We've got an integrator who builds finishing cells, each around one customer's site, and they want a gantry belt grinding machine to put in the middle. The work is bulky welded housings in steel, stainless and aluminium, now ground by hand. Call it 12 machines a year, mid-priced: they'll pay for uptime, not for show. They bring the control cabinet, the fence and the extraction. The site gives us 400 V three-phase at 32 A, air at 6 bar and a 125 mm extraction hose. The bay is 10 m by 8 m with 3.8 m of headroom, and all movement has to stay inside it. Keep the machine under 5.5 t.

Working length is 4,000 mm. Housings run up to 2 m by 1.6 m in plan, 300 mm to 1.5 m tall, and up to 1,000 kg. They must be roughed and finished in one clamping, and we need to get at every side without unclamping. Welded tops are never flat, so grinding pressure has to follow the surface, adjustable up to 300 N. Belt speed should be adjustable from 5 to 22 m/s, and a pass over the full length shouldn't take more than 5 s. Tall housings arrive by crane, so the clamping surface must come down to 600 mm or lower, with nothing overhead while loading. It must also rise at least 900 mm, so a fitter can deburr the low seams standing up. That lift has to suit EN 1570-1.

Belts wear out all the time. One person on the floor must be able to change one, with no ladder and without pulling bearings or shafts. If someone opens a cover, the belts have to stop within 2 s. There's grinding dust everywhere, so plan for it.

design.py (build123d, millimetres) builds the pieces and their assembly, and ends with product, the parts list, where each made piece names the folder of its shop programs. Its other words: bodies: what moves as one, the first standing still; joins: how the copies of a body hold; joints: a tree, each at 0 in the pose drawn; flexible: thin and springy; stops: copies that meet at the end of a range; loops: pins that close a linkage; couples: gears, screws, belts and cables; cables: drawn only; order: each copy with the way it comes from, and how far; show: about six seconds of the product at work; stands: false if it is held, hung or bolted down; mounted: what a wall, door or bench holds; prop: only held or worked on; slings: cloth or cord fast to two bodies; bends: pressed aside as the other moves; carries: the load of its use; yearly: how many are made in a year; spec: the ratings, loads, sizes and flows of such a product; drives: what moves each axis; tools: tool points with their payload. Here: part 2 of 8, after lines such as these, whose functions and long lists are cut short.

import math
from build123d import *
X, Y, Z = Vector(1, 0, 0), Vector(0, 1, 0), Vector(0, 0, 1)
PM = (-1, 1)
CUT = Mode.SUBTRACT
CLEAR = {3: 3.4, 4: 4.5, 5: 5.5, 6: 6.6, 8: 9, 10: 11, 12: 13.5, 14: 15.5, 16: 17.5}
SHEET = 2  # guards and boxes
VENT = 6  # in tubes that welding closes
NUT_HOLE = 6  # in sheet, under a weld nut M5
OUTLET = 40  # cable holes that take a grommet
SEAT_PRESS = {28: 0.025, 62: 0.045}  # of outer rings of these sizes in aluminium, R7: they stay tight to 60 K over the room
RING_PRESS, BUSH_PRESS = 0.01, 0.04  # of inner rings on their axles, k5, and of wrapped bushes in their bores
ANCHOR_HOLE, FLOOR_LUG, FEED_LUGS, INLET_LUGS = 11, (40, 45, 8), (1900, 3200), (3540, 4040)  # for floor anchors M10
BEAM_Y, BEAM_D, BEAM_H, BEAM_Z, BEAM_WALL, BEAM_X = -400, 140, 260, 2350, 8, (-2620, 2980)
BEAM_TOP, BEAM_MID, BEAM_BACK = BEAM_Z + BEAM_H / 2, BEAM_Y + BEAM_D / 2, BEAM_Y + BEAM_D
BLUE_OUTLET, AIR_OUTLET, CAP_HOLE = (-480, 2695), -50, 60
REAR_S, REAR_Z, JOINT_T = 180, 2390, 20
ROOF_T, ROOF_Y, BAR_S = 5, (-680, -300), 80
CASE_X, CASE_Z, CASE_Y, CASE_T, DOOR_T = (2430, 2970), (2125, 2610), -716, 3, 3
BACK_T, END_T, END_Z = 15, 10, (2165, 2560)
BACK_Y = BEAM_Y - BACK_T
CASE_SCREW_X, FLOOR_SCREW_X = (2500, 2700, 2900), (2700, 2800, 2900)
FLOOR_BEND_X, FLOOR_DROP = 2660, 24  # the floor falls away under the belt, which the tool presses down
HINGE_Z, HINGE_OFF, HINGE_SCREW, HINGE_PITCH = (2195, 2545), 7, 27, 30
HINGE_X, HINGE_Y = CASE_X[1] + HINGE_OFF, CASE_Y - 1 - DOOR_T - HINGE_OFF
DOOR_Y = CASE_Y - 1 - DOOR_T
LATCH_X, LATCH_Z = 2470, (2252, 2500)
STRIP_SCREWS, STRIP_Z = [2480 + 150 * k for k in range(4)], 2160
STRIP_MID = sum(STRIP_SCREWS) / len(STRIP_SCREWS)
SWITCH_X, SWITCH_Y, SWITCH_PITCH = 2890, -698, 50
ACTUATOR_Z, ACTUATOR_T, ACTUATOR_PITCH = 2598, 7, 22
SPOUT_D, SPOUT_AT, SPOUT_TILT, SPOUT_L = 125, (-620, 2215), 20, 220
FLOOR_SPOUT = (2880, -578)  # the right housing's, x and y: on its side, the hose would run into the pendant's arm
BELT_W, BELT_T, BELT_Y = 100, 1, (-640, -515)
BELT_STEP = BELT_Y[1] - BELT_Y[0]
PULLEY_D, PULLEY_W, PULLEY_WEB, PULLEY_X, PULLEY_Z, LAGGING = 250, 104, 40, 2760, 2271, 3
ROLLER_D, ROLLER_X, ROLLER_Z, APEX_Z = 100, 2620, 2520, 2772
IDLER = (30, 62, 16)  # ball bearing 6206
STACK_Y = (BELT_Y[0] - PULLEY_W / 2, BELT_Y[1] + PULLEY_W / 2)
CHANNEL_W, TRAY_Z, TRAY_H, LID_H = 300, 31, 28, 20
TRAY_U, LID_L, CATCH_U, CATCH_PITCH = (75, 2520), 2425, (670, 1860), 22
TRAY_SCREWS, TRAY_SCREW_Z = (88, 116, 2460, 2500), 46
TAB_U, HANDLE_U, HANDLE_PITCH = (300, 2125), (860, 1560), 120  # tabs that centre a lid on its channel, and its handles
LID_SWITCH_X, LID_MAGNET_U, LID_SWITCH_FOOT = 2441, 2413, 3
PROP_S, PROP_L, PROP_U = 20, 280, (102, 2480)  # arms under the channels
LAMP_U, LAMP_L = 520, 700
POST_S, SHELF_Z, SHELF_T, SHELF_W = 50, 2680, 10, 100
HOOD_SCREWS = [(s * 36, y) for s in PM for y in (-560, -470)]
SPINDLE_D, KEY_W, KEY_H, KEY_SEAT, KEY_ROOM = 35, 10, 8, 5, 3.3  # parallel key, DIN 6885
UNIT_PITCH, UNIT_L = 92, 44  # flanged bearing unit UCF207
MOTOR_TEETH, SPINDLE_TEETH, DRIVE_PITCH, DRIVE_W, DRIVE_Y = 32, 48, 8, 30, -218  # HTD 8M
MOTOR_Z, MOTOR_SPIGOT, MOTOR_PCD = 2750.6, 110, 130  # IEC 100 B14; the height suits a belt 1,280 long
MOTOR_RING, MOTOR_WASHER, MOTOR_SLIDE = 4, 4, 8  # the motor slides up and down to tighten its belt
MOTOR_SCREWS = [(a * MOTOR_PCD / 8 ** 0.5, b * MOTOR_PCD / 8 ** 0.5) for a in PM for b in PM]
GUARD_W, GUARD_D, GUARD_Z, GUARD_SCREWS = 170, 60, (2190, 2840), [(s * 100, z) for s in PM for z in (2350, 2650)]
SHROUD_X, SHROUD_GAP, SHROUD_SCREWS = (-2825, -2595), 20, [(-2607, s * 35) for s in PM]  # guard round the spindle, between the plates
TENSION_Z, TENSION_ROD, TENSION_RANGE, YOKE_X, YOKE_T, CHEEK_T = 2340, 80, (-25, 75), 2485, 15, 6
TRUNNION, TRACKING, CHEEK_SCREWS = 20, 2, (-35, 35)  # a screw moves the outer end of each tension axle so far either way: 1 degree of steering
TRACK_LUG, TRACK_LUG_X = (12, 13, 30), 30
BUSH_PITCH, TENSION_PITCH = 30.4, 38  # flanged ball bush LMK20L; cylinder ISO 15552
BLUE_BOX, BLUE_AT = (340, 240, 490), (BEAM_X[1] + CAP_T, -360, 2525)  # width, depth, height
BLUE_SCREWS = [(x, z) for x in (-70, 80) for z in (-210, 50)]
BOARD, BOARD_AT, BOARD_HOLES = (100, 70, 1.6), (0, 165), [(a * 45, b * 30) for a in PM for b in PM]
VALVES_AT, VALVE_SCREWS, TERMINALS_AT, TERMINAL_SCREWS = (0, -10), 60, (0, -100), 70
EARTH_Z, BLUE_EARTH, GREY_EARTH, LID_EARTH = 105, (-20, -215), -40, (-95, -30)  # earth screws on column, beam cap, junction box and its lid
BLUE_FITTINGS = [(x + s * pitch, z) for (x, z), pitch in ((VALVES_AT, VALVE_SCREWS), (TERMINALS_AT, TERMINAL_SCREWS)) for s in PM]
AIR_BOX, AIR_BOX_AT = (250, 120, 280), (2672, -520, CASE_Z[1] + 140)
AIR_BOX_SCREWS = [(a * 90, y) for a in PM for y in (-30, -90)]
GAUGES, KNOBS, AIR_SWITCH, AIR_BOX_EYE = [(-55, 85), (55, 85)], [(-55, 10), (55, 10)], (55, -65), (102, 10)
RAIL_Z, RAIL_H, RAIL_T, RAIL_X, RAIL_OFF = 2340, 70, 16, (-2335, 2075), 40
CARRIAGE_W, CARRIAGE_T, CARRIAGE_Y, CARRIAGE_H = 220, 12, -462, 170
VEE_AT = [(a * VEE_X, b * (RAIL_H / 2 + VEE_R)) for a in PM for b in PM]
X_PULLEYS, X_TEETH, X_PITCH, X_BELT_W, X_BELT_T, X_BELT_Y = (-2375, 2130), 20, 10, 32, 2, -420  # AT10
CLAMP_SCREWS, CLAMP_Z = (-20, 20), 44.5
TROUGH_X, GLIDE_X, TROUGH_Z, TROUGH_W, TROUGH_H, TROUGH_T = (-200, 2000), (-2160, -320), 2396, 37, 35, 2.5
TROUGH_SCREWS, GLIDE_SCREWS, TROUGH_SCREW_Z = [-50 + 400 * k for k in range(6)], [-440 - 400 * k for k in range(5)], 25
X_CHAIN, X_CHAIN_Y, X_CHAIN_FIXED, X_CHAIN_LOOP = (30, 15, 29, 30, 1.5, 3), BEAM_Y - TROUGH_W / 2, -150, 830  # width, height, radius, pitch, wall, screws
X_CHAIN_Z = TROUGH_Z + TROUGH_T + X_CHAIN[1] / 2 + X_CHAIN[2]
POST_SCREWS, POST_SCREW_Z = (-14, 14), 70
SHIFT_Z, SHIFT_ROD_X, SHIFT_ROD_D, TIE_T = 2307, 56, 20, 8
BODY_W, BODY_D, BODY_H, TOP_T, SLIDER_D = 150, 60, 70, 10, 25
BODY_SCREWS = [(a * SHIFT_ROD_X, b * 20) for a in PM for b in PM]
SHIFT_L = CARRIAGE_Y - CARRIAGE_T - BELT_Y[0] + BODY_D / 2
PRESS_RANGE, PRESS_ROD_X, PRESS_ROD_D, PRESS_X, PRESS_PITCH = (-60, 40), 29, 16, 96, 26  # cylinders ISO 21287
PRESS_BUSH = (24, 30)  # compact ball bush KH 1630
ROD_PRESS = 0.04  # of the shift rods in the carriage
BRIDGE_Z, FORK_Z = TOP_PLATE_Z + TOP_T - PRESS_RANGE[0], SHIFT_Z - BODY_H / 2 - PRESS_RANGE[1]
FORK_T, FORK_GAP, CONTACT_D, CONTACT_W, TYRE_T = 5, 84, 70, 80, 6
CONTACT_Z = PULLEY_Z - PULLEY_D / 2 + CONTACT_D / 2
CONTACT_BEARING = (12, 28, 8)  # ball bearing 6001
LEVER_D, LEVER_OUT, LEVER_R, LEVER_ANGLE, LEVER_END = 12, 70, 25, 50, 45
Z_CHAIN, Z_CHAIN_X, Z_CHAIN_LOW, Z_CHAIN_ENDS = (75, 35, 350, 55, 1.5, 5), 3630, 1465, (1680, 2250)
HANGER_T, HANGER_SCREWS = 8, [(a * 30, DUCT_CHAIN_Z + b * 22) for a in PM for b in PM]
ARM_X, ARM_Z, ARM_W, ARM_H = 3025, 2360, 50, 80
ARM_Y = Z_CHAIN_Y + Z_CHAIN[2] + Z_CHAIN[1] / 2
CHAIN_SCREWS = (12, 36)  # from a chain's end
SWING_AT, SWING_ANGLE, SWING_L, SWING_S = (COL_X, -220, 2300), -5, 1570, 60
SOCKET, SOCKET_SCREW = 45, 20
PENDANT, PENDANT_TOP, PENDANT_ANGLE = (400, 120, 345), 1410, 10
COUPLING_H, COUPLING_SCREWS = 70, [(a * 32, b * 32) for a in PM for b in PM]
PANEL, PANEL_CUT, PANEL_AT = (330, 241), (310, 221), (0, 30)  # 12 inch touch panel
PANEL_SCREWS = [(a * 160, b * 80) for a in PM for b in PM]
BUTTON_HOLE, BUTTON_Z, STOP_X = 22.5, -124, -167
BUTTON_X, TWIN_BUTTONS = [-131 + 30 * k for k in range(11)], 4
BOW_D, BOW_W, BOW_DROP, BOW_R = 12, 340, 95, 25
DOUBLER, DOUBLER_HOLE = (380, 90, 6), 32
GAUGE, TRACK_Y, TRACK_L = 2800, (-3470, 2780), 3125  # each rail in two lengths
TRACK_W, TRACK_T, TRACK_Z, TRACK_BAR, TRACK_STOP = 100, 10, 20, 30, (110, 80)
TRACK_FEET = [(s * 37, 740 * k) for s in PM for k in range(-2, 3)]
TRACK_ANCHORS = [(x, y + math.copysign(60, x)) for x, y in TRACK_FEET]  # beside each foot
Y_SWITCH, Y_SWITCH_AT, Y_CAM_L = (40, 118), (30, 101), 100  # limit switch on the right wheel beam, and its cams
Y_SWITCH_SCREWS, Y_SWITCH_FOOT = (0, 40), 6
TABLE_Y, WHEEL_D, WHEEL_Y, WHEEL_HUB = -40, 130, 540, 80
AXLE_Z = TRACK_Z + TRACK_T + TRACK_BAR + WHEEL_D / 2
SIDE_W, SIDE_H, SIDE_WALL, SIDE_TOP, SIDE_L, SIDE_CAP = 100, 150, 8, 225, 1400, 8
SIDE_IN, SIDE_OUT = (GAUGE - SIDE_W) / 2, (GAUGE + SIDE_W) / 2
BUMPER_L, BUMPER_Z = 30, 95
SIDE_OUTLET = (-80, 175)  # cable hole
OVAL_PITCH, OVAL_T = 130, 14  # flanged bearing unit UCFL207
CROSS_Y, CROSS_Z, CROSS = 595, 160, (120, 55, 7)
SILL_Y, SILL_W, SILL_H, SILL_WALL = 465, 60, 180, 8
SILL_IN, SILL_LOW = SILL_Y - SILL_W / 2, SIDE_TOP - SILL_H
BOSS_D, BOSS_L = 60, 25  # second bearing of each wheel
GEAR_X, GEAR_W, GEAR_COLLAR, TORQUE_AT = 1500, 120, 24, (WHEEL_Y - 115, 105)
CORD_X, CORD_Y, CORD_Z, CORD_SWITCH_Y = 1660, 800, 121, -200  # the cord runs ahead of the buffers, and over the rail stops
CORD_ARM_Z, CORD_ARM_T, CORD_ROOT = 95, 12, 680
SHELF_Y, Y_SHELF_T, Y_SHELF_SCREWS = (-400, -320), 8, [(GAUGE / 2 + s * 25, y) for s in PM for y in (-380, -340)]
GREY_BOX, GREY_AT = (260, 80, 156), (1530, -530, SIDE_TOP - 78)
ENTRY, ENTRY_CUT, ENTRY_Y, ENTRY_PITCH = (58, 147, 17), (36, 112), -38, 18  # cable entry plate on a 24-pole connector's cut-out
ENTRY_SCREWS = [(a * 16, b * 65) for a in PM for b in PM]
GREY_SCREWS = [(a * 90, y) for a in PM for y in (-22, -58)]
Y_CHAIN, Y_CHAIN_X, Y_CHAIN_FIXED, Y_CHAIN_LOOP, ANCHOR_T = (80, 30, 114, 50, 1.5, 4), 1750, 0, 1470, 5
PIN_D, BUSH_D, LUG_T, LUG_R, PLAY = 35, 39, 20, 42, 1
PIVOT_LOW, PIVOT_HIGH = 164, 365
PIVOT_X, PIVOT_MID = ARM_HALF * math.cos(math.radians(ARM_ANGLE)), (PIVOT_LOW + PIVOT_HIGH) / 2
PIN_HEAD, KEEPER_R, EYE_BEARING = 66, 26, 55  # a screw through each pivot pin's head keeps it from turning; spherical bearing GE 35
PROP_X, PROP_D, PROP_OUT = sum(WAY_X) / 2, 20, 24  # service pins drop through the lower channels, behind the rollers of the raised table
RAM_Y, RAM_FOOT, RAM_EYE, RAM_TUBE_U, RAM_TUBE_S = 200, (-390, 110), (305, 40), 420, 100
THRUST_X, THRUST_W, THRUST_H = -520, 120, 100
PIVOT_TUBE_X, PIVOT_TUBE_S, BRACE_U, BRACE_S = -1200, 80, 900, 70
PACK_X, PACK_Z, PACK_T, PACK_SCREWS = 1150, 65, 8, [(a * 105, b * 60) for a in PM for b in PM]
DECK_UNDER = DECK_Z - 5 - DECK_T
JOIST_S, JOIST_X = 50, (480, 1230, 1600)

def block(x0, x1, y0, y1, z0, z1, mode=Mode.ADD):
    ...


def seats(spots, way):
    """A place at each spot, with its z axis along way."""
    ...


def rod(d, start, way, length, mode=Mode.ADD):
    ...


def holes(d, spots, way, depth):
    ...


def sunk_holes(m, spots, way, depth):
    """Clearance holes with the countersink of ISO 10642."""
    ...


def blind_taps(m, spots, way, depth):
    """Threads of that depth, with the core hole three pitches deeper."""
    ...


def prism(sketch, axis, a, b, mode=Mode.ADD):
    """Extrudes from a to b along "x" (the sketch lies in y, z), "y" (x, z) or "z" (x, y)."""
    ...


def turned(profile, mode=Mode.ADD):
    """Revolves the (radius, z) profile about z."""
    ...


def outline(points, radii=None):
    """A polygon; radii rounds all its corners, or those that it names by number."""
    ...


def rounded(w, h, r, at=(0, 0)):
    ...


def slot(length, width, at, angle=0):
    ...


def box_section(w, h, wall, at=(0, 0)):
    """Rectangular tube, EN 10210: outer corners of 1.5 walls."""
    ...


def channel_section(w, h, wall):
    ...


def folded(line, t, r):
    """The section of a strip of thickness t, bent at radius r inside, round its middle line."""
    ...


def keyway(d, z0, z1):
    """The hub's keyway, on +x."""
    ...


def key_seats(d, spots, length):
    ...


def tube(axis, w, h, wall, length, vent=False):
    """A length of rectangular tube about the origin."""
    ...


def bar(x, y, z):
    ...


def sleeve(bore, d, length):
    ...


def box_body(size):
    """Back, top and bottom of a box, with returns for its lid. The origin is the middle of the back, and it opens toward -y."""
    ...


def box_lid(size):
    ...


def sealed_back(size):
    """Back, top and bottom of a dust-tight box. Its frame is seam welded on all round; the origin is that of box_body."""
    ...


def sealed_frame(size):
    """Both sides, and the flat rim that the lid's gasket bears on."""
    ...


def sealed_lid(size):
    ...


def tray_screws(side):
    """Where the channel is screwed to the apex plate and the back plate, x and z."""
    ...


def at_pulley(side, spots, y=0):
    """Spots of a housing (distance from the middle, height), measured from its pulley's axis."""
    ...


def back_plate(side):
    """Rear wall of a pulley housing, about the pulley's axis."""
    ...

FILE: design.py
def make_left_back_plate():
    return back_plate(-1)


def make_motor_plate():
    """About the spindle's axis."""
    top, lap = MOTOR_Z - PULLEY_Z, PULLEY_X - 2560
    with BuildPart() as part:
        prism(outline([(-120, -85), (lap, -85), (lap, 240), (120, 400), (120, top + 95), (-120, top + 95)], 15), "y", 0, BACK_T)
        holes(45, [(0, 0, 0), (PULLEY_X - ROLLER_X, 0, ROLLER_Z - PULLEY_Z)], Y, BACK_T)
        holes(12, [(a * UNIT_PITCH / 2, 0, b * UNIT_PITCH / 2) for a in PM for b in PM], Y, BACK_T)
        holes(5, [(x, 0, z - PULLEY_Z) for x, z in GUARD_SCREWS], Y, BACK_T)
        for (x, z), width in [((0, 0), 45), *[(screw, 11) for screw in MOTOR_SCREWS]]:
            prism(slot(width + 2 * MOTOR_SLIDE, width, (x, top + z), 90), "y", 0, BACK_T, CUT)
    return part.part


def make_motor_ring():
    with BuildPart() as part:
        add(sleeve(MOTOR_SPIGOT + 0.5, 160, MOTOR_RING))
        holes(CLEAR[8], [(x, y, 0) for x, y in MOTOR_SCREWS], Z, MOTOR_RING)
    return part.part


def end_plate(tension):
    """Inner wall of a housing, inside the belts' loop; y and z are measured from the back plate and the tension cylinders."""
    with BuildPart() as part:
        block(0, END_T, CASE_Y - BACK_Y, 0, *(z - TENSION_Z for z in END_Z))
        for z in LATCH_Z:
            prism(rounded(10, 48, 2, (CASE_Y - BACK_Y + 12.5, z - TENSION_Z)), "x", 0, END_T, CUT)
        for y in (belt - BACK_Y for belt in BELT_Y if tension):
            holes(36, [(0, y, 0)], X, END_T)
            holes(CLEAR[6], [(0, y + a * TENSION_PITCH / 2, b * TENSION_PITCH / 2) for a in PM for b in PM], X, END_T)
            holes(32, [(0, y, s * TENSION_ROD) for s in PM], X, END_T)
            holes(5, [(0, y + a * BUSH_PITCH / 2, s * TENSION_ROD + b * BUSH_PITCH / 2) for s in PM for a in PM for b in PM], X, END_T)
    return part.part


def make_tension_plate():
    return end_plate(True)


def make_end_plate():
    return end_plate(False)


POST_Z, POST_Y = BEAM_TOP + ROOF_T + BAR_S, ROOF_Y[0] + BAR_S / 2


def make_apex_post():
    with BuildPart() as part:
        prism(box_section(POST_S, POST_S, 4), "z", 0, SHELF_Z - POST_Z)
        holes(VENT, [(0, POST_S / 2, 50)], -Y, 4)
    return part.part


def make_apex_shelf():
    with BuildPart() as part:
        block(-SHELF_W / 2, SHELF_W / 2, -35, BACK_Y - POST_Y, 0, SHELF_T)
        holes(CLEAR[5], [(x, y - POST_Y, 0) for x, y in HOOD_SCREWS], Z, SHELF_T)
    return part.part


def make_apex_plate():
    low = SHELF_Z - APEX_Z - 10
    with BuildPart() as part:
        prism(outline([(-60, low), (60, low), (132, 10), (132, 55), (-132, 55), (-132, 10)], 8), "y", 0, BACK_T)
        holes(CLEAR[16], [(0, 0, 0)], Y, BACK_T)
        holes(CLEAR[5], [(x, 0, z - APEX_Z) for s in PM for x, z in tray_screws(s)[:2]], Y, BACK_T)
    return part.part


def make_chain_arm():
    length = ARM_Y - REAR_S / 2
    with BuildPart() as part:
        add(tube("y", ARM_W, ARM_H, 4, length))
        holes(OUTLET, [(ARM_W / 2, (length - ARM_W) / 2, 0)], -X, 4)
    return part.part


JIB_X = (ARM_X + ARM_W / 2, Z_CHAIN_X + 42)


def make_chain_jib():
    with BuildPart() as part:
        add(tube("x", ARM_W, ARM_H, 4, JIB_X[1] - JIB_X[0]))
        holes(OUTLET, [(Z_CHAIN_X - sum(JIB_X) / 2, 0, -ARM_H / 2)], Z, 8)
    return part.part


def make_chain_hanger():
    with BuildPart() as part:
        block(-35, 35, 0, HANGER_T, -55, ARM_Z + ARM_H / 2 - 10 - Z_CHAIN_ENDS[1])
        holes(5, [(0, 0, -u) for u in CHAIN_SCREWS], Y, HANGER_T)
    return part.part


# ---------------------------------------------------------------- guards

CASE_MID_Y = BACK_Y + BACK_T / 2


def housing(side):
    """Top and outer side of a pulley housing; x and z are measured from the pulley's axis."""
    x1, z1 = CASE_X[1] - CASE_T / 2, CASE_Z[1] - CASE_T / 2
    line = at_pulley(side, [(CASE_X[0], z1), (x1, z1), (x1, CASE_Z[0])])
    mid = CASE_MID_Y - BACK_Y
    with BuildPart() as part:
        prism(folded([(x, z) for x, _, z in line], CASE_T, CASE_T), "y", CASE_Y - BACK_Y, BACK_T)
        holes(CLEAR[5], at_pulley(side, [(x, CASE_Z[1]) for x in CASE_SCREW_X], mid), -Z, CASE_T)
        holes(NUT_HOLE, at_pulley(side, [(CASE_X[1], z + s * HINGE_PITCH / 2) for z in HINGE_Z for s in PM], HINGE_Y + HINGE_SCREW - BACK_Y), X * -side, CASE_T)
        holes(NUT_HOLE, at_pulley(side, [(SWITCH_X + s * SWITCH_PITCH / 2, CASE_Z[1]) for s in PM], SWITCH_Y - BACK_Y), -Z, CASE_T)
        holes(NUT_HOLE, [at_pulley(side, [(LID_SWITCH_X, CASE_Z[1])], (s * SWITCH_PITCH - CHANNEL_W) / 2)[0] for s in PM], -Z, CASE_T)
        if side > 0:
            holes(NUT_HOLE, [at_pulley(1, [(AIR_BOX_AT[0] + x, CASE_Z[1])], AIR_BOX_AT[1] + y - BACK_Y)[0] for x, y in AIR_BOX_SCREWS], -Z, CASE_T)
            holes(8, [(CASE_X[1] - PULLEY_X, y + s * TRACK_Y_OFF - BACK_Y, 0) for y, s in zip(BELT_Y, PM)], -X, CASE_T)  # for the key to the tracking screws
        else:
            holes(SPOUT_D - 8, at_pulley(-1, [(CASE_X[1], SPOUT_AT[1])], SPOUT_AT[0] - BACK_Y), X, CASE_T)
    return part.part


def make_right_housing():
    return housing(1)


def make_left_housing():
    return housing(-1)


def housing_floor(side):
    """Welded in, as the whole U is too deep for the brake"""
    z = CASE_Z[0] + CASE_T / 2
    line = at_pulley(side, [(CASE_X[0], z - FLOOR_DROP), (FLOOR_BEND_X, z), (CASE_X[1] - CASE_T, z)])
    with BuildPart() as part:
        prism(folded([(x, z) for x, _, z in line], CASE_T, CASE_T), "y", CASE_Y - BACK_Y, BACK_T)
        holes(CLEAR[5], at_pulley(side, [(x, CASE_Z[0]) for x in FLOOR_SCREW_X], CASE_MID_Y - BACK_Y), Z, CASE_T)
        if side > 0:
            holes(SPOUT_D - 8, at_pulley(side, [(FLOOR_SPOUT[0], CASE_Z[0])], FLOOR_SPOUT[1] - BACK_Y), Z, CASE_T)
    return part.part


def make_right_housing_floor():
    return housing_floor(1)


def make_left_housing_floor():
    return housing_floor(-1)


def make_dust_spout():
    """For a 125 mm extraction hose."""
    with BuildPart() as part:
        rod(SPOUT_D, (0, 0, -50), Z, SPOUT_L + 50)
        holes(SPOUT_D - 2 * SHEET, [(0, 0, -50)], Z, SPOUT_L + 50)
        split(bisect_by=Plane.XY.rotated((0, SPOUT_TILT, 0)))
    return part.part


def door(side):
    with BuildPart() as part:
        corners = at_pulley(side, [(CASE_X[0], CASE_Z[0]), (CASE_X[1], CASE_Z[0]), (CASE_X[1], CASE_Z[1]), (CASE_X[0], CASE_Z[1])])
        prism(outline([(x, z) for x, _, z in corners], 4), "y", 0, DOOR_T)
        holes(NUT_HOLE, at_pulley(side, [(HINGE_X - HINGE_SCREW, z + s * HINGE_PITCH / 2) for z in HINGE_Z for s in PM]), Y, DOOR_T)
        holes(3, at_pulley(side, [(SWITCH_X + s * ACTUATOR_PITCH / 2, ACTUATOR_Z) for s in PM]), Y, DOOR_T)
        holes(CLEAR[5], at_pulley(side, [(x, STRIP_Z) for x in STRIP_SCREWS]), Y, DOOR_T)
        holes(BUTTON_HOLE, at_pulley(side, [(LATCH_X, z) for z in LATCH_Z]), Y, DOOR_T)
    return part.part


def make_right_door():
    return door(1)


def make_left_door():
    return door(-1)


def make_wear_strip():
    """Takes the edge of a belt that wanders."""
    half = STRIP_SCREWS[-1] - STRIP_MID + 12
    with BuildPart() as part:
        block(-half, half, 0, 5, -25, 15)
        holes(5, [(x - STRIP_MID, 0, 0) for x in STRIP_SCREWS], Y, 5)
    return part.part


def tray(side):
    """Sawn from cold-formed channel, as it is too long for the brake"""
    with BuildPart() as part:
        prism(channel_section(CHANNEL_W, TRAY_H, SHEET), "x", *(side * u for u in TRAY_U))
        holes(NUT_HOLE, [(side * u, CHANNEL_W / 2, TRAY_SCREW_Z - TRAY_Z) for u in TRAY_SCREWS], -Y, SHEET)
        holes(NUT_HOLE, [(side * u, -CHANNEL_W / 2, TRAY_H - CATCH_PITCH / 2) for u in CATCH_U], Y, CHANNEL_W)
        if side > 0:
            holes(NUT_HOLE, [(LAMP_U + s * (LAMP_L / 2 + 12), 0, 0) for s in PM], Z, SHEET)
    return part.part


def make_right_channel():
    return tray(1)


def make_left_channel():
    return tray(-1)


def make_channel_arm():
    return bar(PROP_S, PROP_L, PROP_S)


def make_channel_lid():
    with BuildPart() as part:
        prism(channel_section(CHANNEL_W, LID_H, SHEET), "x", 0, LID_L)
        holes(NUT_HOLE, [(u, -CHANNEL_W / 2, LID_H - CATCH_PITCH / 2) for u in CATCH_U], Y, CHANNEL_W)
        holes(CLEAR[5], [(u + s * HANDLE_PITCH / 2, 0, 0) for u in HANDLE_U for s in PM], Z, SHEET)
        holes(NUT_HOLE, [(LID_MAGNET_U, s * SWITCH_PITCH / 2, 0) for s in PM], Z, SHEET)
    return part.part


def make_lid_tab():
    """Inside the lid's wall, which lies on y = 0; its tip leads into the channel."""
    with BuildPart() as part:
        prism(folded([(-SHEET / 2, 3), (-SHEET / 2, LID_H - 3), (-SHEET / 2 - 4, LID_H + 12)], SHEET, SHEET), "x", -20, 20)
    return part.part


def make_apex_hood():
    with BuildPart() as part:
        prism(folded([(-66, 100), (-55, SHEET / 2), (55, SHEET / 2), (66, 100)], SHEET, SHEET), "y", DOOR_Y + SHEET - POST_Y, BACK_Y - 1 - POST_Y)
        holes(NUT_HOLE, [(x, y - POST_Y, 0) for x, y in HOOD_SCREWS], Z, SHEET)
    return part.part


def make_apex_face():
    with BuildPart() as part:
        prism(outline([(-57, 0), (57, 0), (72, 132), (0, 139), (-72, 132)], 3), "y", 0, SHEET)
    return part.part


def make_drive_guard():
    x, y = (GUARD_W - SHEET) / 2, GUARD_D - SHEET / 2
    with BuildPart() as part:
        prism(folded([(-115, SHEET / 2), (-x, SHEET / 2), (-x, y), (x, y), (x, SHEET / 2), (115, SHEET / 2)], SHEET, SHEET), "z", *(z - PULLEY_Z for z in GUARD_Z))
        holes(CLEAR[5], [(u, 0, z - PULLEY_Z) for u, z in GUARD_SCREWS], Y, SHEET)
    return part.part


def make_guard_end():
    return bar(GUARD_W, GUARD_D - 1, SHEET)


def make_spindle_guard():
    """Shuts the gap between back plate and motor plate, and the beam's open end. The origin lies on the beam's axis."""
    (x0, x1), top, low = SHROUD_X, (BEAM_H + SHEET) / 2, -(BEAM_H + SHEET) / 2 - SHROUD_GAP
    with BuildPart() as part:
        prism(folded([(x1, top), (x0, top), (x0, low), (x1, low)], SHEET, SHEET), "y", 1 - BEAM_D / 2, BEAM_D / 2 - 1)
        holes(CLEAR[5], [(x, y, top + SHEET) for x, y in SHROUD_SCREWS], -Z, top - low + 2 * SHEET)
    return part.part


def make_terminal_box():
    with BuildPart() as part:
        sealed_back(BLUE_BOX)
        holes(CLEAR[6], [(x, 0, z) for x, z in BLUE_SCREWS], -Y, SHEET)
        holes(CLEAR[3], [(BOARD_AT[0] + x, 0, BOARD_AT[1] + z) for x, z in BOARD_HOLES], -Y, SHEET)
        holes(NUT_HOLE, [(x, 0, z) for x, z in BLUE_FITTINGS], -Y, SHEET)
        holes(CLEAR[5], [(BLUE_EARTH[0], 0, BLUE_EARTH[1])], -Y, SHEET)
        holes(CAP_HOLE, [(BEAM_MID - BLUE_AT[1], 0, BEAM_Z - BLUE_AT[2])], -Y, SHEET)
        holes(OUTLET, [(BLUE_OUTLET[0] - BLUE_AT[1], 0, BLUE_OUTLET[1] - BLUE_AT[2])], -Y, SHEET)
    return part.part


def make_terminal_box_frame():
    with BuildPart() as part:
        sealed_frame(BLUE_BOX)
    return part.part


def make_terminal_box_lid():
    with BuildPart() as part:
        sealed_lid(BLUE_BOX)
    return part.part


def make_air_box():
    with BuildPart() as part:
        box_body(AIR_BOX)
        holes(CLEAR[5], [(x, y, -AIR_BOX[2] / 2) for x, y in AIR_BOX_SCREWS], Z, SHEET)
        holes(OUTLET, [(0, 0, AIR_OUTLET)], -Y, SHEET)
    return part.part


def make_air_box_lid():
    with BuildPart() as part:
        box_lid(AIR_BOX)
        holes(BUTTON_HOLE, [(x, -AIR_BOX[1], z) for x, z in [*GAUGES, *KNOBS, AIR_SWITCH]], Y, SHEET)
        holes(8, [(AIR_BOX_EYE[0], -AIR_BOX[1], AIR_BOX_EYE[1])], Y, SHEET)
    return part.part


# ---------------------------------------------------------------- pulleys, rollers and tensioners: axis along z


def chamfered(r, z0, z1, c=1):
    return [(r - c, z0), (r, z0 + c), (r, z1 - c), (r - c, z1)]


def symmetric(half):
    """A profile from its half over z = 0, which starts and ends on z = 0."""
    return half[1:-1] + [(r, -z) for r, z in half[1:-1]][::-1]


RIM_R, RIM_IN = PULLEY_D / 2, PULLEY_D / 2 - 13
DRIVE_PULLEY = symmetric([(0, 0), (RIM_R - LAGGING, PULLEY_W / 2 - 1), (RIM_R - LAGGING - 1, PULLEY_W / 2), (RIM_IN, PULLEY_W / 2), (RIM_IN, PULLEY_WEB / 2),
                          (SPINDLE_D / 2 + 1, PULLEY_WEB / 2), (SPINDLE_D / 2, PULLEY_WEB / 2 - 1), (0, 0)])


def bearing_seat(bearing, face, bore):
    """The bore's profile from a face inward: lead-in, seat and shoulder."""
    d, width = bearing[1] - SEAT_PRESS[bearing[1]], bearing[2]
    return [(d / 2 + 0.6, face), (d / 2, face - 0.6), (d / 2, face - width), (bore / 2, face - width)]


TENSION_PULLEY = symmetric([(0, 0), (RIM_R, PULLEY_W / 4), (RIM_R - 0.6, PULLEY_W / 2 - 1), (RIM_R - 1.6, PULLEY_W / 2), (RIM_IN, PULLEY_W / 2), (RIM_IN, PULLEY_WEB / 2),
                            *bearing_seat(IDLER, PULLEY_WEB / 2, 55), (0, 0)])  # crowned, so that the belt centres itself
GUIDE_ROLLER = symmetric([(0, 0), (ROLLER_D / 2, PULLEY_W / 2 - 1), (ROLLER_D / 2 - 1, PULLEY_W / 2), *bearing_seat(IDLER, PULLEY_W / 2, 55), (0, 0)])
HUB_R = CONTACT_D / 2 - TYRE_T
CONTACT_HUB = symmetric([(0, 0), (HUB_R, CONTACT_W / 2 - 1), (HUB_R - 1, CONTACT_W / 2), *bearing_seat(CONTACT_BEARING, CONTACT_W / 2, 24), (0, 0)])
JOURNAL_R = (IDLER[0] - 0.02) / 2  # g6: the inner rings slide on
AXLE_COLLAR, STACK_L = BACK_Y - STACK_Y[1], STACK_Y[1] - STACK_Y[0]
ROLLER_AXLE = [(0, 0), (24, 0), (25, 1), (25, AXLE_COLLAR - 8), (19, AXLE_COLLAR - 2), (19, AXLE_COLLAR), (JOURNAL_R, AXLE_COLLAR), (JOURNAL_R, AXLE_COLLAR + STACK_L - 2),
               (14, AXLE_COLLAR + STACK_L - 1), (0, AXLE_COLLAR + STACK_L - 1)]


def collared(d, length, collar_d, collar):
    return [(0, -length / 2), (d / 2 - 0.6, -length / 2), (d / 2, 0.6 - length / 2), (d / 2, -collar / 2), (collar_d / 2, -collar / 2),
            (collar_d / 2, collar / 2), (d / 2, collar / 2), (d / 2, length / 2 - 0.6), (d / 2 - 0.6, length / 2), (0, length / 2)]


FORK_IN = PULLEY_W / 2 + 3
TRACK_Y_OFF = FORK_IN + CHEEK_T + TRACK_LUG[1] / 2  # from a belt's middle to its tracking screw
TRUNNION_R, TRUNNION_ENDS = TRUNNION / 2 - 0.1, (0.5 - FORK_IN - CHEEK_T, FORK_IN + CHEEK_T + TRACK_LUG[1])
TENSION_AXLE = [(0, TRUNNION_ENDS[0]), *chamfered(TRUNNION_R, *TRUNNION_ENDS)[:2], (TRUNNION_R, 0.5 - FORK_IN),
                *collared(IDLER[0] + RING_PRESS, 2 * FORK_IN - 1, 38, PULLEY_WEB - 2 * IDLER[2])[1:-1],
                (TRUNNION_R, FORK_IN - 0.5), *chamfered(TRUNNION_R, *TRUNNION_ENDS)[2:], (0, TRUNNION_ENDS[1])]
CONTACT_AXLE = collared(CONTACT_BEARING[0] + RING_PRESS, FORK_GAP, 16, CONTACT_W - 2 * CONTACT_BEARING[2])
SPINDLE_Y = (BELT_Y[0] - PULLEY_WEB / 2 + 1, DRIVE_Y + 20)
SPINDLE_FIT = SPINDLE_D - 0.04
SPINDLE_L, COLLAR_D = SPINDLE_Y[1] - SPINDLE_Y[0], 45
COLLAR = (SPINDLE_Y[1] - BACK_Y + UNIT_L, SPINDLE_Y[1] - BELT_Y[1] - PULLEY_WEB / 2)  # between the front bearing and the pulleys, which are clamped against it


def spindle_profile(d):
    r, (rear, front) = d / 2, COLLAR
    return [(0, 0), (r - 1, 0), (r, 1), (r, rear), (COLLAR_D / 2, rear), (COLLAR_D / 2, front), (r, front), (r, SPINDLE_L - 1), (r - 1, SPINDLE_L), (0, SPINDLE_L)]


SPINDLE = spindle_profile(SPINDLE_FIT)
SPINDLE_KEYS, KEY_L = [SPINDLE_Y[1] - y for y in (DRIVE_Y, *BELT_Y)], 32


def revolved(profile):
    with BuildPart() as part:
        turned(profile)
    return part.part


def make_drive_pulley():
    with BuildPart() as part:
        turned(DRIVE_PULLEY)
        keyway(SPINDLE_D, -PULLEY_WEB / 2, PULLEY_WEB / 2)
    return part.part


def make_pulley_lagging():
    return sleeve(PULLEY_D - 2 * LAGGING, PULLEY_D, PULLEY_W - 2)


def make_tension_pulley():
    return revolved(TENSION_PULLEY)


def make_guide_roller():
    return revolved(GUIDE_ROLLER)


def make_roller_axle():
    with BuildPart() as part:
        turned(ROLLER_AXLE)
        blind_taps(16, [(0, 0, 0)], Z, 28)
        blind_taps(10, [(0, 0, ROLLER_AXLE[-1][1])], -Z, 22)
    return part.part


def make_bearing_spacer():
    return sleeve(IDLER[0] + 1, 39, PULLEY_W - 2 * IDLER[2])


def make_roller_spacer():
    return sleeve(IDLER[0] + 1, 39, BELT_STEP - PULLEY_W)


def make_tension_spacer():
    return sleeve(IDLER[0] + 0.5, 39, FORK_IN - PULLEY_WEB / 2 - 0.5)


def make_contact_spacer():
    return sleeve(CONTACT_BEARING[0] + 0.3, 17, (FORK_GAP - CONTACT_W) / 2)


def make_pulley_spacer():
    return sleeve(SPINDLE_D + 1, 46, BELT_STEP - PULLEY_WEB)


def end_washer(d):
    return sleeve(CLEAR[10], d, 5)


def make_axle_washer():
    return end_washer(39)


def make_shaft_washer():
    return end_washer(50)


def make_spindle():
    with BuildPart() as part:
        turned(SPINDLE)
        blind_taps(10, [(0, 0, SPINDLE[-1][1])], -Z, 22)
        key_seats(SPINDLE_D, SPINDLE_KEYS, KEY_L)
    return part.part


def tapped_both_ends(profile, m, depth):
    with BuildPart() as part:
        turned(profile)
        blind_taps(m, [(0, 0, profile[0][1])], Z, depth)
        blind_taps(m, [(0, 0, profile[-1][1])], -Z, depth)
    return part.part


def make_tension_axle():
    """It rocks on its short trunnion; the tracking screw runs across the long one."""
    with BuildPart() as part:
        turned(TENSION_AXLE)
        holes(6, [(0, -TRUNNION / 2, TRACK_Y_OFF)], Y, TRUNNION)
    return part.part


def make_contact_axle():
    return tapped_both_ends(CONTACT_AXLE, 6, 14)


def guide_rod(d, length, ends):
    """Hardened and ground shafting, tapped M8 at one end or both."""
    with BuildPart() as part:
        rod(d, (0, 0, 0), Z, length)
        blind_taps(8, [(0, 0, 0)], Z, 20)
        if ends == 2:
            blind_taps(8, [(0, 0, length)], -Z, 20)
    return part.part


def make_tension_rod():
    return guide_rod(20, 220, 1)


def make_tension_yoke():
    with BuildPart() as part:
        block(0, YOKE_T, -FORK_IN, FORK_IN, -TENSION_ROD - 25, TENSION_ROD + 25)
        holes(CLEAR[12], [(0, 0, 0)], X, YOKE_T)
        holes(CLEAR[8], [(0, 0, s * TENSION_ROD) for s in PM], X, YOKE_T)
        blind_taps(8, [(YOKE_T / 2, FORK_IN, z) for z in CHEEK_SCREWS], -Y, 17)
    return part.part


CHEEK_EYE = (PULLEY_X - YOKE_X, PULLEY_Z - TENSION_Z)


def cheek_plate():
    (x, z), h = CHEEK_EYE, TENSION_ROD + 25
    prism(outline([(-5, -h), (x + 42, -h), (x + 42, z + 32), (30, h), (-5, h)], {1: 15, 2: 15}), "y", -CHEEK_T / 2, CHEEK_T / 2)


def make_pivot_cheek():
    with BuildPart() as part:
        cheek_plate()
        holes(TRUNNION, [(CHEEK_EYE[0], -CHEEK_T / 2, CHEEK_EYE[1])], Y, CHEEK_T)
    return part.part


def make_tracking_cheek():
    with BuildPart() as part:
        cheek_plate()
        prism(slot(TRUNNION + 2 * TRACKING, TRUNNION, CHEEK_EYE), "y", -CHEEK_T / 2, CHEEK_T / 2, CUT)
        holes(CLEAR[8], [(YOKE_T / 2, -CHEEK_T / 2, z) for z in CHEEK_SCREWS], Y, CHEEK_T)
    return part.part


def make_tracking_lug():
    """The tracking screw turns in it, captive between its head and a self-locking nut."""
    with BuildPart() as part:
        Box(*TRACK_LUG)
        holes(CLEAR[6], [(-TRACK_LUG[0] / 2, 0, 0)], X, TRACK_LUG[0])
    return part.part


# ---------------------------------------------------------------- carriage and tool


def chain_channel(ends, screws):
    """Its walls guide the chain on both sides; the screws go in through the outer one, and lie flush in the inner."""
    prism(channel_section(TROUGH_W, TROUGH_H, TROUGH_T), "x", *ends)
    holes(10, [(x, -TROUGH_W / 2, TROUGH_SCREW_Z) for x in screws], Y, TROUGH_T)
    sunk_holes(4, [(x, TROUGH_W / 2 - TROUGH_T, TROUGH_SCREW_Z) for x in screws], Y, TROUGH_T)


def make_chain_trough():
    with BuildPart() as part:
        chain_channel(TROUGH_X, TROUGH_SCREWS)
        holes(X_CHAIN[5], [(X_CHAIN_FIXED + u, 0, 0) for u in CHAIN_SCREWS], Z, TROUGH_T)
    return part.part


def make_chain_glide():
    """Carries the chain's upper run while the carriage is left of the fixed end."""
    with BuildPart() as part:
        chain_channel(GLIDE_X, GLIDE_SCREWS)
    return part.part


def make_carriage():
    """The origin is on the rear face, at the height of the rail; the notch lets the tool's head rise."""
    w, h, notch, shift = CARRIAGE_W / 2, CARRIAGE_H / 2, 66, SHIFT_Z - RAIL_Z
    with BuildPart() as part:
        prism(outline([(-w, -h), (-notch, -h), (-notch, 22 - h), (notch, 22 - h), (notch, -h), (w, -h), (w, h), (-w, h)], 6), "y", -CARRIAGE_T, 0)
        holes(10.5, [(x, 0, z) for x, z in VEE_AT], -Y, CARRIAGE_T)
        holes(12, [(0, 0, shift)], -Y, CARRIAGE_T)
        rod_seats, bore = [(s * SHIFT_ROD_X, -CARRIAGE_T, shift) for s in PM], SHIFT_ROD_D - ROD_PRESS
        holes(bore, rod_seats, Y, CARRIAGE_T)
        with Locations(*seats(rod_seats, Y)):
            Cone(bore / 2 + 0.5, bore / 2, 0.5, align=(Align.CENTER, Align.CENTER, Align.MIN), mode=CUT)  # lead-in
        holes(CLEAR[5], [(x, 0, CLAMP_Z) for x in CLAMP_SCREWS], -Y, CARRIAGE_T)
        holes(5, [(x, 0, POST_SCREW_Z) for x in POST_SCREWS], -Y, CARRIAGE_T)
    return part.part


CLAMP_Y = X_BELT_Y - X_BELT_W / 2 - 2


def make_clamp_spacer():
    with BuildPart() as part:
        block(-30, 30, 0, CLAMP_Y - CARRIAGE_Y, -7.5, 7.5)
        holes(CLEAR[5], [(x, 0, 0) for x in CLAMP_SCREWS], Y, CLAMP_Y - CARRIAGE_Y)
    return part.part


POST_TOP = X_CHAIN_Z + X_CHAIN[2] - X_CHAIN[1] / 2 - RAIL_Z


def make_chain_post():
    """The origin is on the carriage's front face, at the height of the rail."""
    t, reach = 3, X_CHAIN_Y - CARRIAGE_Y + CARRIAGE_T
    with BuildPart() as part:
        prism(folded([(-t / 2, POST_SCREW_Z - 12), (-t / 2, POST_TOP - t / 2), (reach + X_CHAIN[0] / 2, POST_TOP - t / 2)], t, t), "x", -26, 26)
        holes(CLEAR[5], [(x, 0, POST_SCREW_Z) for x in POST_SCREWS], -Y, t)
        holes(X_CHAIN[5], [(u - 24, reach, POST_TOP) for u in CHAIN_SCREWS], -Z, t)
    return part.part


def make_shift_rod():
    return guide_rod(SHIFT_ROD_D, SHIFT_L + CARRIAGE_T, 1)


def make_shift_tie():
    with BuildPart() as part:
        prism(rounded(BODY_W - 6, 36, 8), "y", -TIE_T, 0)
        holes(CLEAR[8], [(s * SHIFT_ROD_X, 0, 0) for s in PM], -Y, TIE_T)
        holes(CLEAR[12], [(0, 0, 0)], -Y, TIE_T)
    return part.part


def make_tool_body():
    with BuildPart() as part:
        Box(BODY_W, BODY_D, BODY_H)
        holes(SHIFT_ROD_D + 3, [(s * SHIFT_ROD_X, -BODY_D / 2, 0) for s in PM], Y, BODY_D)
        holes(SLIDER_D, [(0, -BODY_D / 2, 0)], Y, BODY_D)
        holes(PRESS_BUSH[0], [(s * PRESS_ROD_X, 0, BODY_H / 2) for s in PM], -Z, BODY_H)
        blind_taps(5, [(x, y, BODY_H / 2) for x, y in BODY_SCREWS], -Z, 12)
        holes(6, [(0, 0, -BODY_H / 2)], Z, BODY_H / 2)
    return part.part


PRESS_SCREWS = [(s * PRESS_X + a * PRESS_PITCH / 2, b * PRESS_PITCH / 2) for s in PM for a in PM for b in PM]


def make_cylinder_plate():
    with BuildPart() as part:
        prism(rounded(2 * PRESS_X + 50, BODY_D, 6), "z", 0, TOP_T)
        holes(PRESS_ROD_D + 1, [(s * PRESS_ROD_X, 0, 0) for s in PM], Z, TOP_T)
        holes(14, [(s * PRESS_X, 0, 0) for s in PM], Z, TOP_T)
        sunk_holes(5, [(x, y, TOP_T) for x, y in BODY_SCREWS + PRESS_SCREWS], -Z, TOP_T)
    return part.part


def make_press_rod():
    return guide_rod(PRESS_ROD_D, BRIDGE_Z - FORK_Z, 2)


BRIDGE_L = PRESS_X + 16


def make_tool_bridge():
    with BuildPart() as part:
        prism(rounded(2 * BRIDGE_L, 36, 6), "z", 0, TOP_T)
        holes(CLEAR[8], [(s * PRESS_ROD_X, 0, 0) for s in PM], Z, TOP_T)
        holes(CLEAR[6], [(s * PRESS_X, 0, 0) for s in PM], Z, TOP_T)
    return part.part


LEVER_TIP = Vector(-LEVER_OUT, 0, -LEVER_R) + Vector(-LEVER_END, 0, LEVER_R).rotate(Axis.Y, -LEVER_ANGLE)
LEVER_WAY = (-X).rotate(Axis.Y, -LEVER_ANGLE)


def make_hand_lever():
    with BuildPart() as part:
        with BuildLine() as path:
            Line((0, 0, 0), (-LEVER_OUT, 0, 0))
            TangentArc((-LEVER_OUT, 0, 0), LEVER_TIP - LEVER_WAY * LEVER_END, tangent=-X)
            Line(LEVER_TIP - LEVER_WAY * LEVER_END, LEVER_TIP)
        with BuildSketch(Plane.YZ):
            Circle(LEVER_D / 2)
        sweep(path=path.line)
    return part.part


def make_roller_fork():
    """The origin is the middle of its top."""
    y, low = (FORK_GAP + FORK_T) / 2, CONTACT_Z - FORK_Z - 22
    with BuildPart() as part:
        prism(folded([(-y, low), (-y, -FORK_T / 2), (y, -FORK_T / 2), (y, low)], FORK_T, FORK_T), "x", -90, 90)
        for s in PM:
            block(s * 60, s * 90, -60, 60, -22, 0, CUT)
        holes(CLEAR[8], [(s * PRESS_ROD_X, 0, 0) for s in PM], -Z, FORK_T)
        holes(CLEAR[6], [(0, -60, CONTACT_Z - FORK_Z)], Y, 120)
    return part.part


def make_contact_hub():
    return revolved(CONTACT_HUB)


def make_contact_tyre():
    return sleeve(2 * HUB_R, CONTACT_D, CONTACT_W - 2)


# ---------------------------------------------------------------- pendant


def swing_tube(length):
    with BuildPart() as part:
        prism(rounded(SWING_S, SWING_S, 10), "z", 0, length)
        prism(rounded(SWING_S - 6, SWING_S - 6, 7), "z", 0, length, CUT)
        holes(CLEAR[5], [(-SWING_S / 2, 0, z) for z in (SOCKET_SCREW, length - SOCKET_SCREW)], X, SWING_S)
    return part.part


DROP_L = SWING_AT[2] - SOCKET - PENDANT_TOP - COUPLING_H


def make_swing_arm():
    return swing_tube(SWING_L - 2 * SOCKET)


def make_drop_tube():
    return swing_tube(DROP_L)


BOW_Y = -PENDANT[1] / 2


def make_pendant_case():
    _, d, h = PENDANT
    with BuildPart() as part:
        sealed_back(PENDANT)
        holes(CLEAR[5], [(x, y - d / 2, h / 2) for x, y in COUPLING_SCREWS], -Z, SHEET)
        holes(36, [(0, -d / 2, h / 2)], -Z, SHEET)
        holes(CLEAR[6], [(s * BOW_W / 2, BOW_Y, -h / 2) for s in PM], Z, SHEET)
    return part.part


def make_pendant_frame():
    with BuildPart() as part:
        sealed_frame(PENDANT)
    return part.part


def make_pendant_doubler():
    """Inside the top and the bottom: spreads the pull of the coupling and of the handle."""
    w, d, t = DOUBLER
    with BuildPart() as part:
        prism(rounded(w, d, 6), "z", 0, t)
        holes(5, [(x, y, 0) for x, y in COUPLING_SCREWS], Z, t)
        holes(DOUBLER_HOLE, [(0, 0, 0)], Z, t)
        holes(CLEAR[6], [(s * BOW_W / 2, 0, 0) for s in PM], Z, t)
    return part.part


def make_pendant_front():
    with BuildPart() as part:
        sealed_lid(PENDANT)
        prism(rounded(*PANEL_CUT, 2, PANEL_AT), "y", -PENDANT[1], SHEET - PENDANT[1], CUT)
        holes(CLEAR[3], [(PANEL_AT[0] + x, -PENDANT[1], PANEL_AT[1] + z) for x, z in PANEL_SCREWS], Y, SHEET)
        holes(BUTTON_HOLE, [(x, -PENDANT[1], BUTTON_Z) for x in [STOP_X, *BUTTON_X]], Y, SHEET)
    return part.part


def make_bow_handle():
    with BuildPart() as part:
        with BuildLine() as path:
            FilletPolyline((-BOW_W / 2, 0, 0), (-BOW_W / 2, 0, -BOW_DROP), (BOW_W / 2, 0, -BOW_DROP), (BOW_W / 2, 0, 0), radius=BOW_R)
        with BuildSketch():
            with Locations((-BOW_W / 2, 0)):
                Circle(BOW_D / 2)
        sweep(path=path.line)
        blind_taps(6, [(s * BOW_W / 2, 0, 0) for s in PM], -Z, 14)
    return part.part


# ---------------------------------------------------------------- floor rails and trolley


def make_rail_base():
    with BuildPart() as part:
        block(-TRACK_W / 2, TRACK_W / 2, -TRACK_L / 2, TRACK_L / 2, 0, TRACK_T)
        holes(10, [(x, y, 0) for x, y in TRACK_FEET], Z, TRACK_T)
        holes(ANCHOR_HOLE, [(x, y, 0) for x, y in TRACK_ANCHORS], Z, TRACK_T)
    return part.part


def make_rail_bar():
    return bar(TRACK_BAR, TRACK_L - TRACK_STOP[0], TRACK_BAR)


def make_rail_stop():
    return bar(TRACK_BAR, *TRACK_STOP)


def make_limit_cam():
    return bar(Y_SWITCH[0], Y_CAM_L, TRACK_T)

def wheel_beam(driven):
    """A channel, open downward when it is fitted; it is drawn on its back, along x, with its outer leg on +y."""
    axle, leg = SIDE_TOP - AXLE_Z, SIDE_W / 2
    with BuildPart() as part:
        prism(channel_section(SIDE_W, SIDE_H, SIDE_WALL), "x", -SIDE_L / 2, SIDE_L / 2)
        holes(46, [(s * WHEEL_Y, leg, axle) for s in PM], -Y, SIDE_W)
        holes(CLEAR[14], [(s * WHEEL_Y + a * OVAL_PITCH / 2, leg, axle) for s in PM for a in PM], -Y, SIDE_WALL)
        if driven:
            holes(8, [(y, x - GAUGE / 2, 0) for x, y in Y_SHELF_SCREWS], Z, SIDE_WALL)
            holes(OUTLET, [(SIDE_OUTLET[0], leg, SIDE_TOP - SIDE_OUTLET[1])], -Y, SIDE_W)
            holes(5, [(Y_SWITCH_AT[0], leg, SIDE_TOP - Y_SWITCH_AT[1] - z) for z in Y_SWITCH_SCREWS], -Y, SIDE_WALL)
    return part.part


def make_right_wheel_beam():
    return wheel_beam(True)


def make_left_wheel_beam():
    return wheel_beam(False)


def make_wheel_beam_cap():
    with BuildPart() as part:
        block(-SIDE_W / 2, SIDE_W / 2, 0, SIDE_CAP, -SIDE_H, 0)
        holes(8, [(0, 0, BUMPER_Z - SIDE_TOP)], Y, SIDE_CAP)
    return part.part


def make_cross_channel():
    with BuildPart() as part:
        prism(channel_section(*CROSS), "x", -SIDE_IN, SIDE_IN)
    return part.part


def make_axle_boss():
    """Reamed in line with its fellow after welding; the ball units are bolted up last, where the axle puts them."""
    return sleeve(BUSH_D, BOSS_D, BOSS_L)


def make_sill():
    with BuildPart() as part:
        add(tube("x", SILL_W, SILL_H, SILL_WALL, 2 * SIDE_IN))
        holes(PROP_D, [(s * PROP_X, 0, SILL_H / 2) for s in PM], -Z, SILL_WALL)  # the service pin is parked here
    return part.part


def make_pivot_tube():
    return tube("y", PIVOT_TUBE_S, PIVOT_TUBE_S, 8, 2 * SILL_IN, vent=True)


def make_thrust_tube():
    return tube("y", THRUST_W, THRUST_H, 10, 2 * SILL_IN, vent=True)


def lug(points, radii):
    """A plate with the pin's bore at the origin; the bores of a weldment are reamed in line after welding."""
    with BuildPart() as part:
        prism(outline(points, radii), "y", -LUG_T / 2, LUG_T / 2)
        holes(PIN_D, [(0, -LUG_T / 2, 0)], Y, LUG_T)
        holes(6, [(0, -LUG_T / 2, KEEPER_R)], Y, LUG_T)
    return part.part


def make_keel_plate():
    """Carries the inner arm's pin and ties it to the rams' tube."""
    x0, x1, low = PIVOT_TUBE_X + PIVOT_TUBE_S / 2 + PIVOT_X, THRUST_X - THRUST_W / 2 + PIVOT_X, SILL_LOW + 12 - PIVOT_LOW
    return lug([(x0, low), (x1, low), (x1, low + THRUST_H - 24), (60, LUG_R), (x0, LUG_R)], {3: 30, 4: 30})


def make_ram_foot_lug():
    back = THRUST_X + THRUST_W / 2 - RAM_FOOT[0]
    return lug([(back, -52), (LUG_R, -LUG_R), (LUG_R, LUG_R), (-20, LUG_R), (back, 22)], {1: 30, 2: 30})


def make_ram_eye_lug():
    back = RAM_TUBE_U - RAM_TUBE_S / 2 - RAM_EYE[0]
    return lug([(back, -76), (back, -4), (20, LUG_R), (-LUG_R, LUG_R), (-LUG_R, -LUG_R)], {3: 30, 4: 30})


def make_deck_lug():
    back, top = PIVOT_X - JOIST_X[1] + JOIST_S / 2, DECK_UNDER - 6 - PIVOT_HIGH
    return lug([(back, 6), (-30, -LUG_R), (LUG_R, -LUG_R), (LUG_R, top), (back, top)], {2: 30, 3: 20})


def make_pack_plate():
    with BuildPart() as part:
        block(-125, 125, -SILL_IN, SILL_IN, -PACK_T, 0)
        holes(8, [(x, y, 0) for x, y in PACK_SCREWS], -Z, PACK_T)
    return part.part


def make_torque_block():
    with BuildPart() as part:
        block(0, GEAR_X - SIDE_OUT, -20, 20, -20, 20)
        blind_taps(12, [(GEAR_X - SIDE_OUT, 0, 0)], -X, 24)
    return part.part


def make_cord_arm():
    with BuildPart() as part:
        block(0, CORD_X - SIDE_OUT + 20, -15, 15, 0, CORD_ARM_T)
        holes(6, [(CORD_X - SIDE_OUT - u, 0, 0) for u in (0, 40)], Z, CORD_ARM_T)
    return part.part


def make_cord_bracket():
    """Reaches out and ahead from the wheel beam's end."""
    tip = Vector(CORD_X - SIDE_OUT, CORD_Y - CORD_ROOT)
    along = tip.normalized()
    ends = [tip + along * 18 + Z.cross(along) * (15 * s) for s in PM]
    with BuildPart() as part:
        prism(outline([(0, -15 / along.X), *[(p.X, p.Y) for p in ends], (0, 15 / along.X)], {1: 6, 2: 6}), "z", -CORD_ARM_T / 2, CORD_ARM_T / 2)
        holes(6, [tip - Z * (CORD_ARM_T / 2)], Z, CORD_ARM_T)
    return part.part


def grey_spot(x, y):
    """A spot of the junction box, as x and y of the trolley."""
    return GREY_AT[0] - y, GREY_AT[1] + x


def make_chain_shelf():
    """On the right wheel beam: carries the junction box and the table chain's moving end."""
    x0, x1, (y0, y1) = -SIDE_W / 2, Y_CHAIN_X + 45 - GAUGE / 2, SHELF_Y
    b0, b1, b2 = GREY_AT[0] + 10 - GAUGE / 2, GREY_AT[0] + 85 - GAUGE / 2, GREY_AT[1] - 110
    with BuildPart() as part:
        prism(outline([(x0, y0), (b0, y0), (b0, b2), (b1, b2), (b1, y0), (x1, y0), (x1, y1), (x0, y1)], 6), "z", 0, Y_SHELF_T)
        holes(CLEAR[8], [(x - GAUGE / 2, y, 0) for x, y in Y_SHELF_SCREWS], Z, Y_SHELF_T)
        holes(CLEAR[5], [(x - GAUGE / 2, y, 0) for x, y in [grey_spot(*p) for p in GREY_SCREWS]], Z, Y_SHELF_T)
        holes(5, [(x - GAUGE / 2, y, 0) for x, y in [grey_spot(0, GREY_EARTH)]], Z, Y_SHELF_T)
        holes(Y_CHAIN[5], [(Y_CHAIN_X - GAUGE / 2, y0 + u, 0) for u in CHAIN_SCREWS], Z, Y_SHELF_T)
    return part.part


def make_junction_box():
    with BuildPart() as part:
        sealed_back(GREY_BOX)
        holes(NUT_HOLE, [(x, y, GREY_BOX[2] / 2) for x, y in GREY_SCREWS], -Z, SHEET)
        holes(CLEAR[5], [(0, GREY_EARTH, GREY_BOX[2] / 2)], -Z, SHEET)
        holes(NUT_HOLE, [(s * TERMINAL_SCREWS, 0, 0) for s in PM], -Y, SHEET)
    return part.part


def make_junction_box_frame():
    side = GREY_BOX[0] / 2
    with BuildPart() as part:
        sealed_frame(GREY_BOX)
        prism(rounded(*ENTRY_CUT, 3, (ENTRY_Y, 0)), "x", side - SHEET, side, CUT)
        holes(NUT_HOLE, [(side, ENTRY_Y + y, z) for y, z in ENTRY_SCREWS], -X, SHEET)
    return part.part


def make_junction_box_lid():
    with BuildPart() as part:
        sealed_lid(GREY_BOX)
        holes(NUT_HOLE, [(LID_EARTH[0], -GREY_BOX[1], LID_EARTH[1])], Y, SHEET)
    return part.part


WHEEL_R, WHEEL_PIN, WHEEL_PIN_Z = WHEEL_D / 2, 8, 32
WHEEL_HALF = [(30, WHEEL_HUB / 2 - 1), (29, WHEEL_HUB / 2), (SPINDLE_D / 2 + 1, WHEEL_HUB / 2), (SPINDLE_D / 2, WHEEL_HUB / 2 - 1), (0, 0)]
PLAIN_WHEEL = symmetric([(0, 0), (WHEEL_R, 23), (WHEEL_R - 2, 25), (30, 25), *WHEEL_HALF])
FLANGED_WHEEL = symmetric([(0, 0), (WHEEL_R, TRACK_BAR / 2 + 1), (WHEEL_R + 9, TRACK_BAR / 2 + 1), (WHEEL_R + 9, 24), (WHEEL_R + 8, 25), (30, 25), *WHEEL_HALF])


def wheel(profile):
    with BuildPart() as part:
        turned(profile)
        holes(WHEEL_PIN, [(-30, 0, WHEEL_PIN_Z)], X, 60)
    return part.part


def make_plain_wheel():
    return wheel(PLAIN_WHEEL)


def make_flanged_wheel():
    return wheel(FLANGED_WHEEL)


AXLE_END, GEAR_PIN, GEAR_PIN_Z = SIDE_OUT + UNIT_L + 4, 10, GEAR_W + GEAR_COLLAR / 2
WHEEL_PINS = [s * GAUGE / 2 + WHEEL_PIN_Z for s in PM]
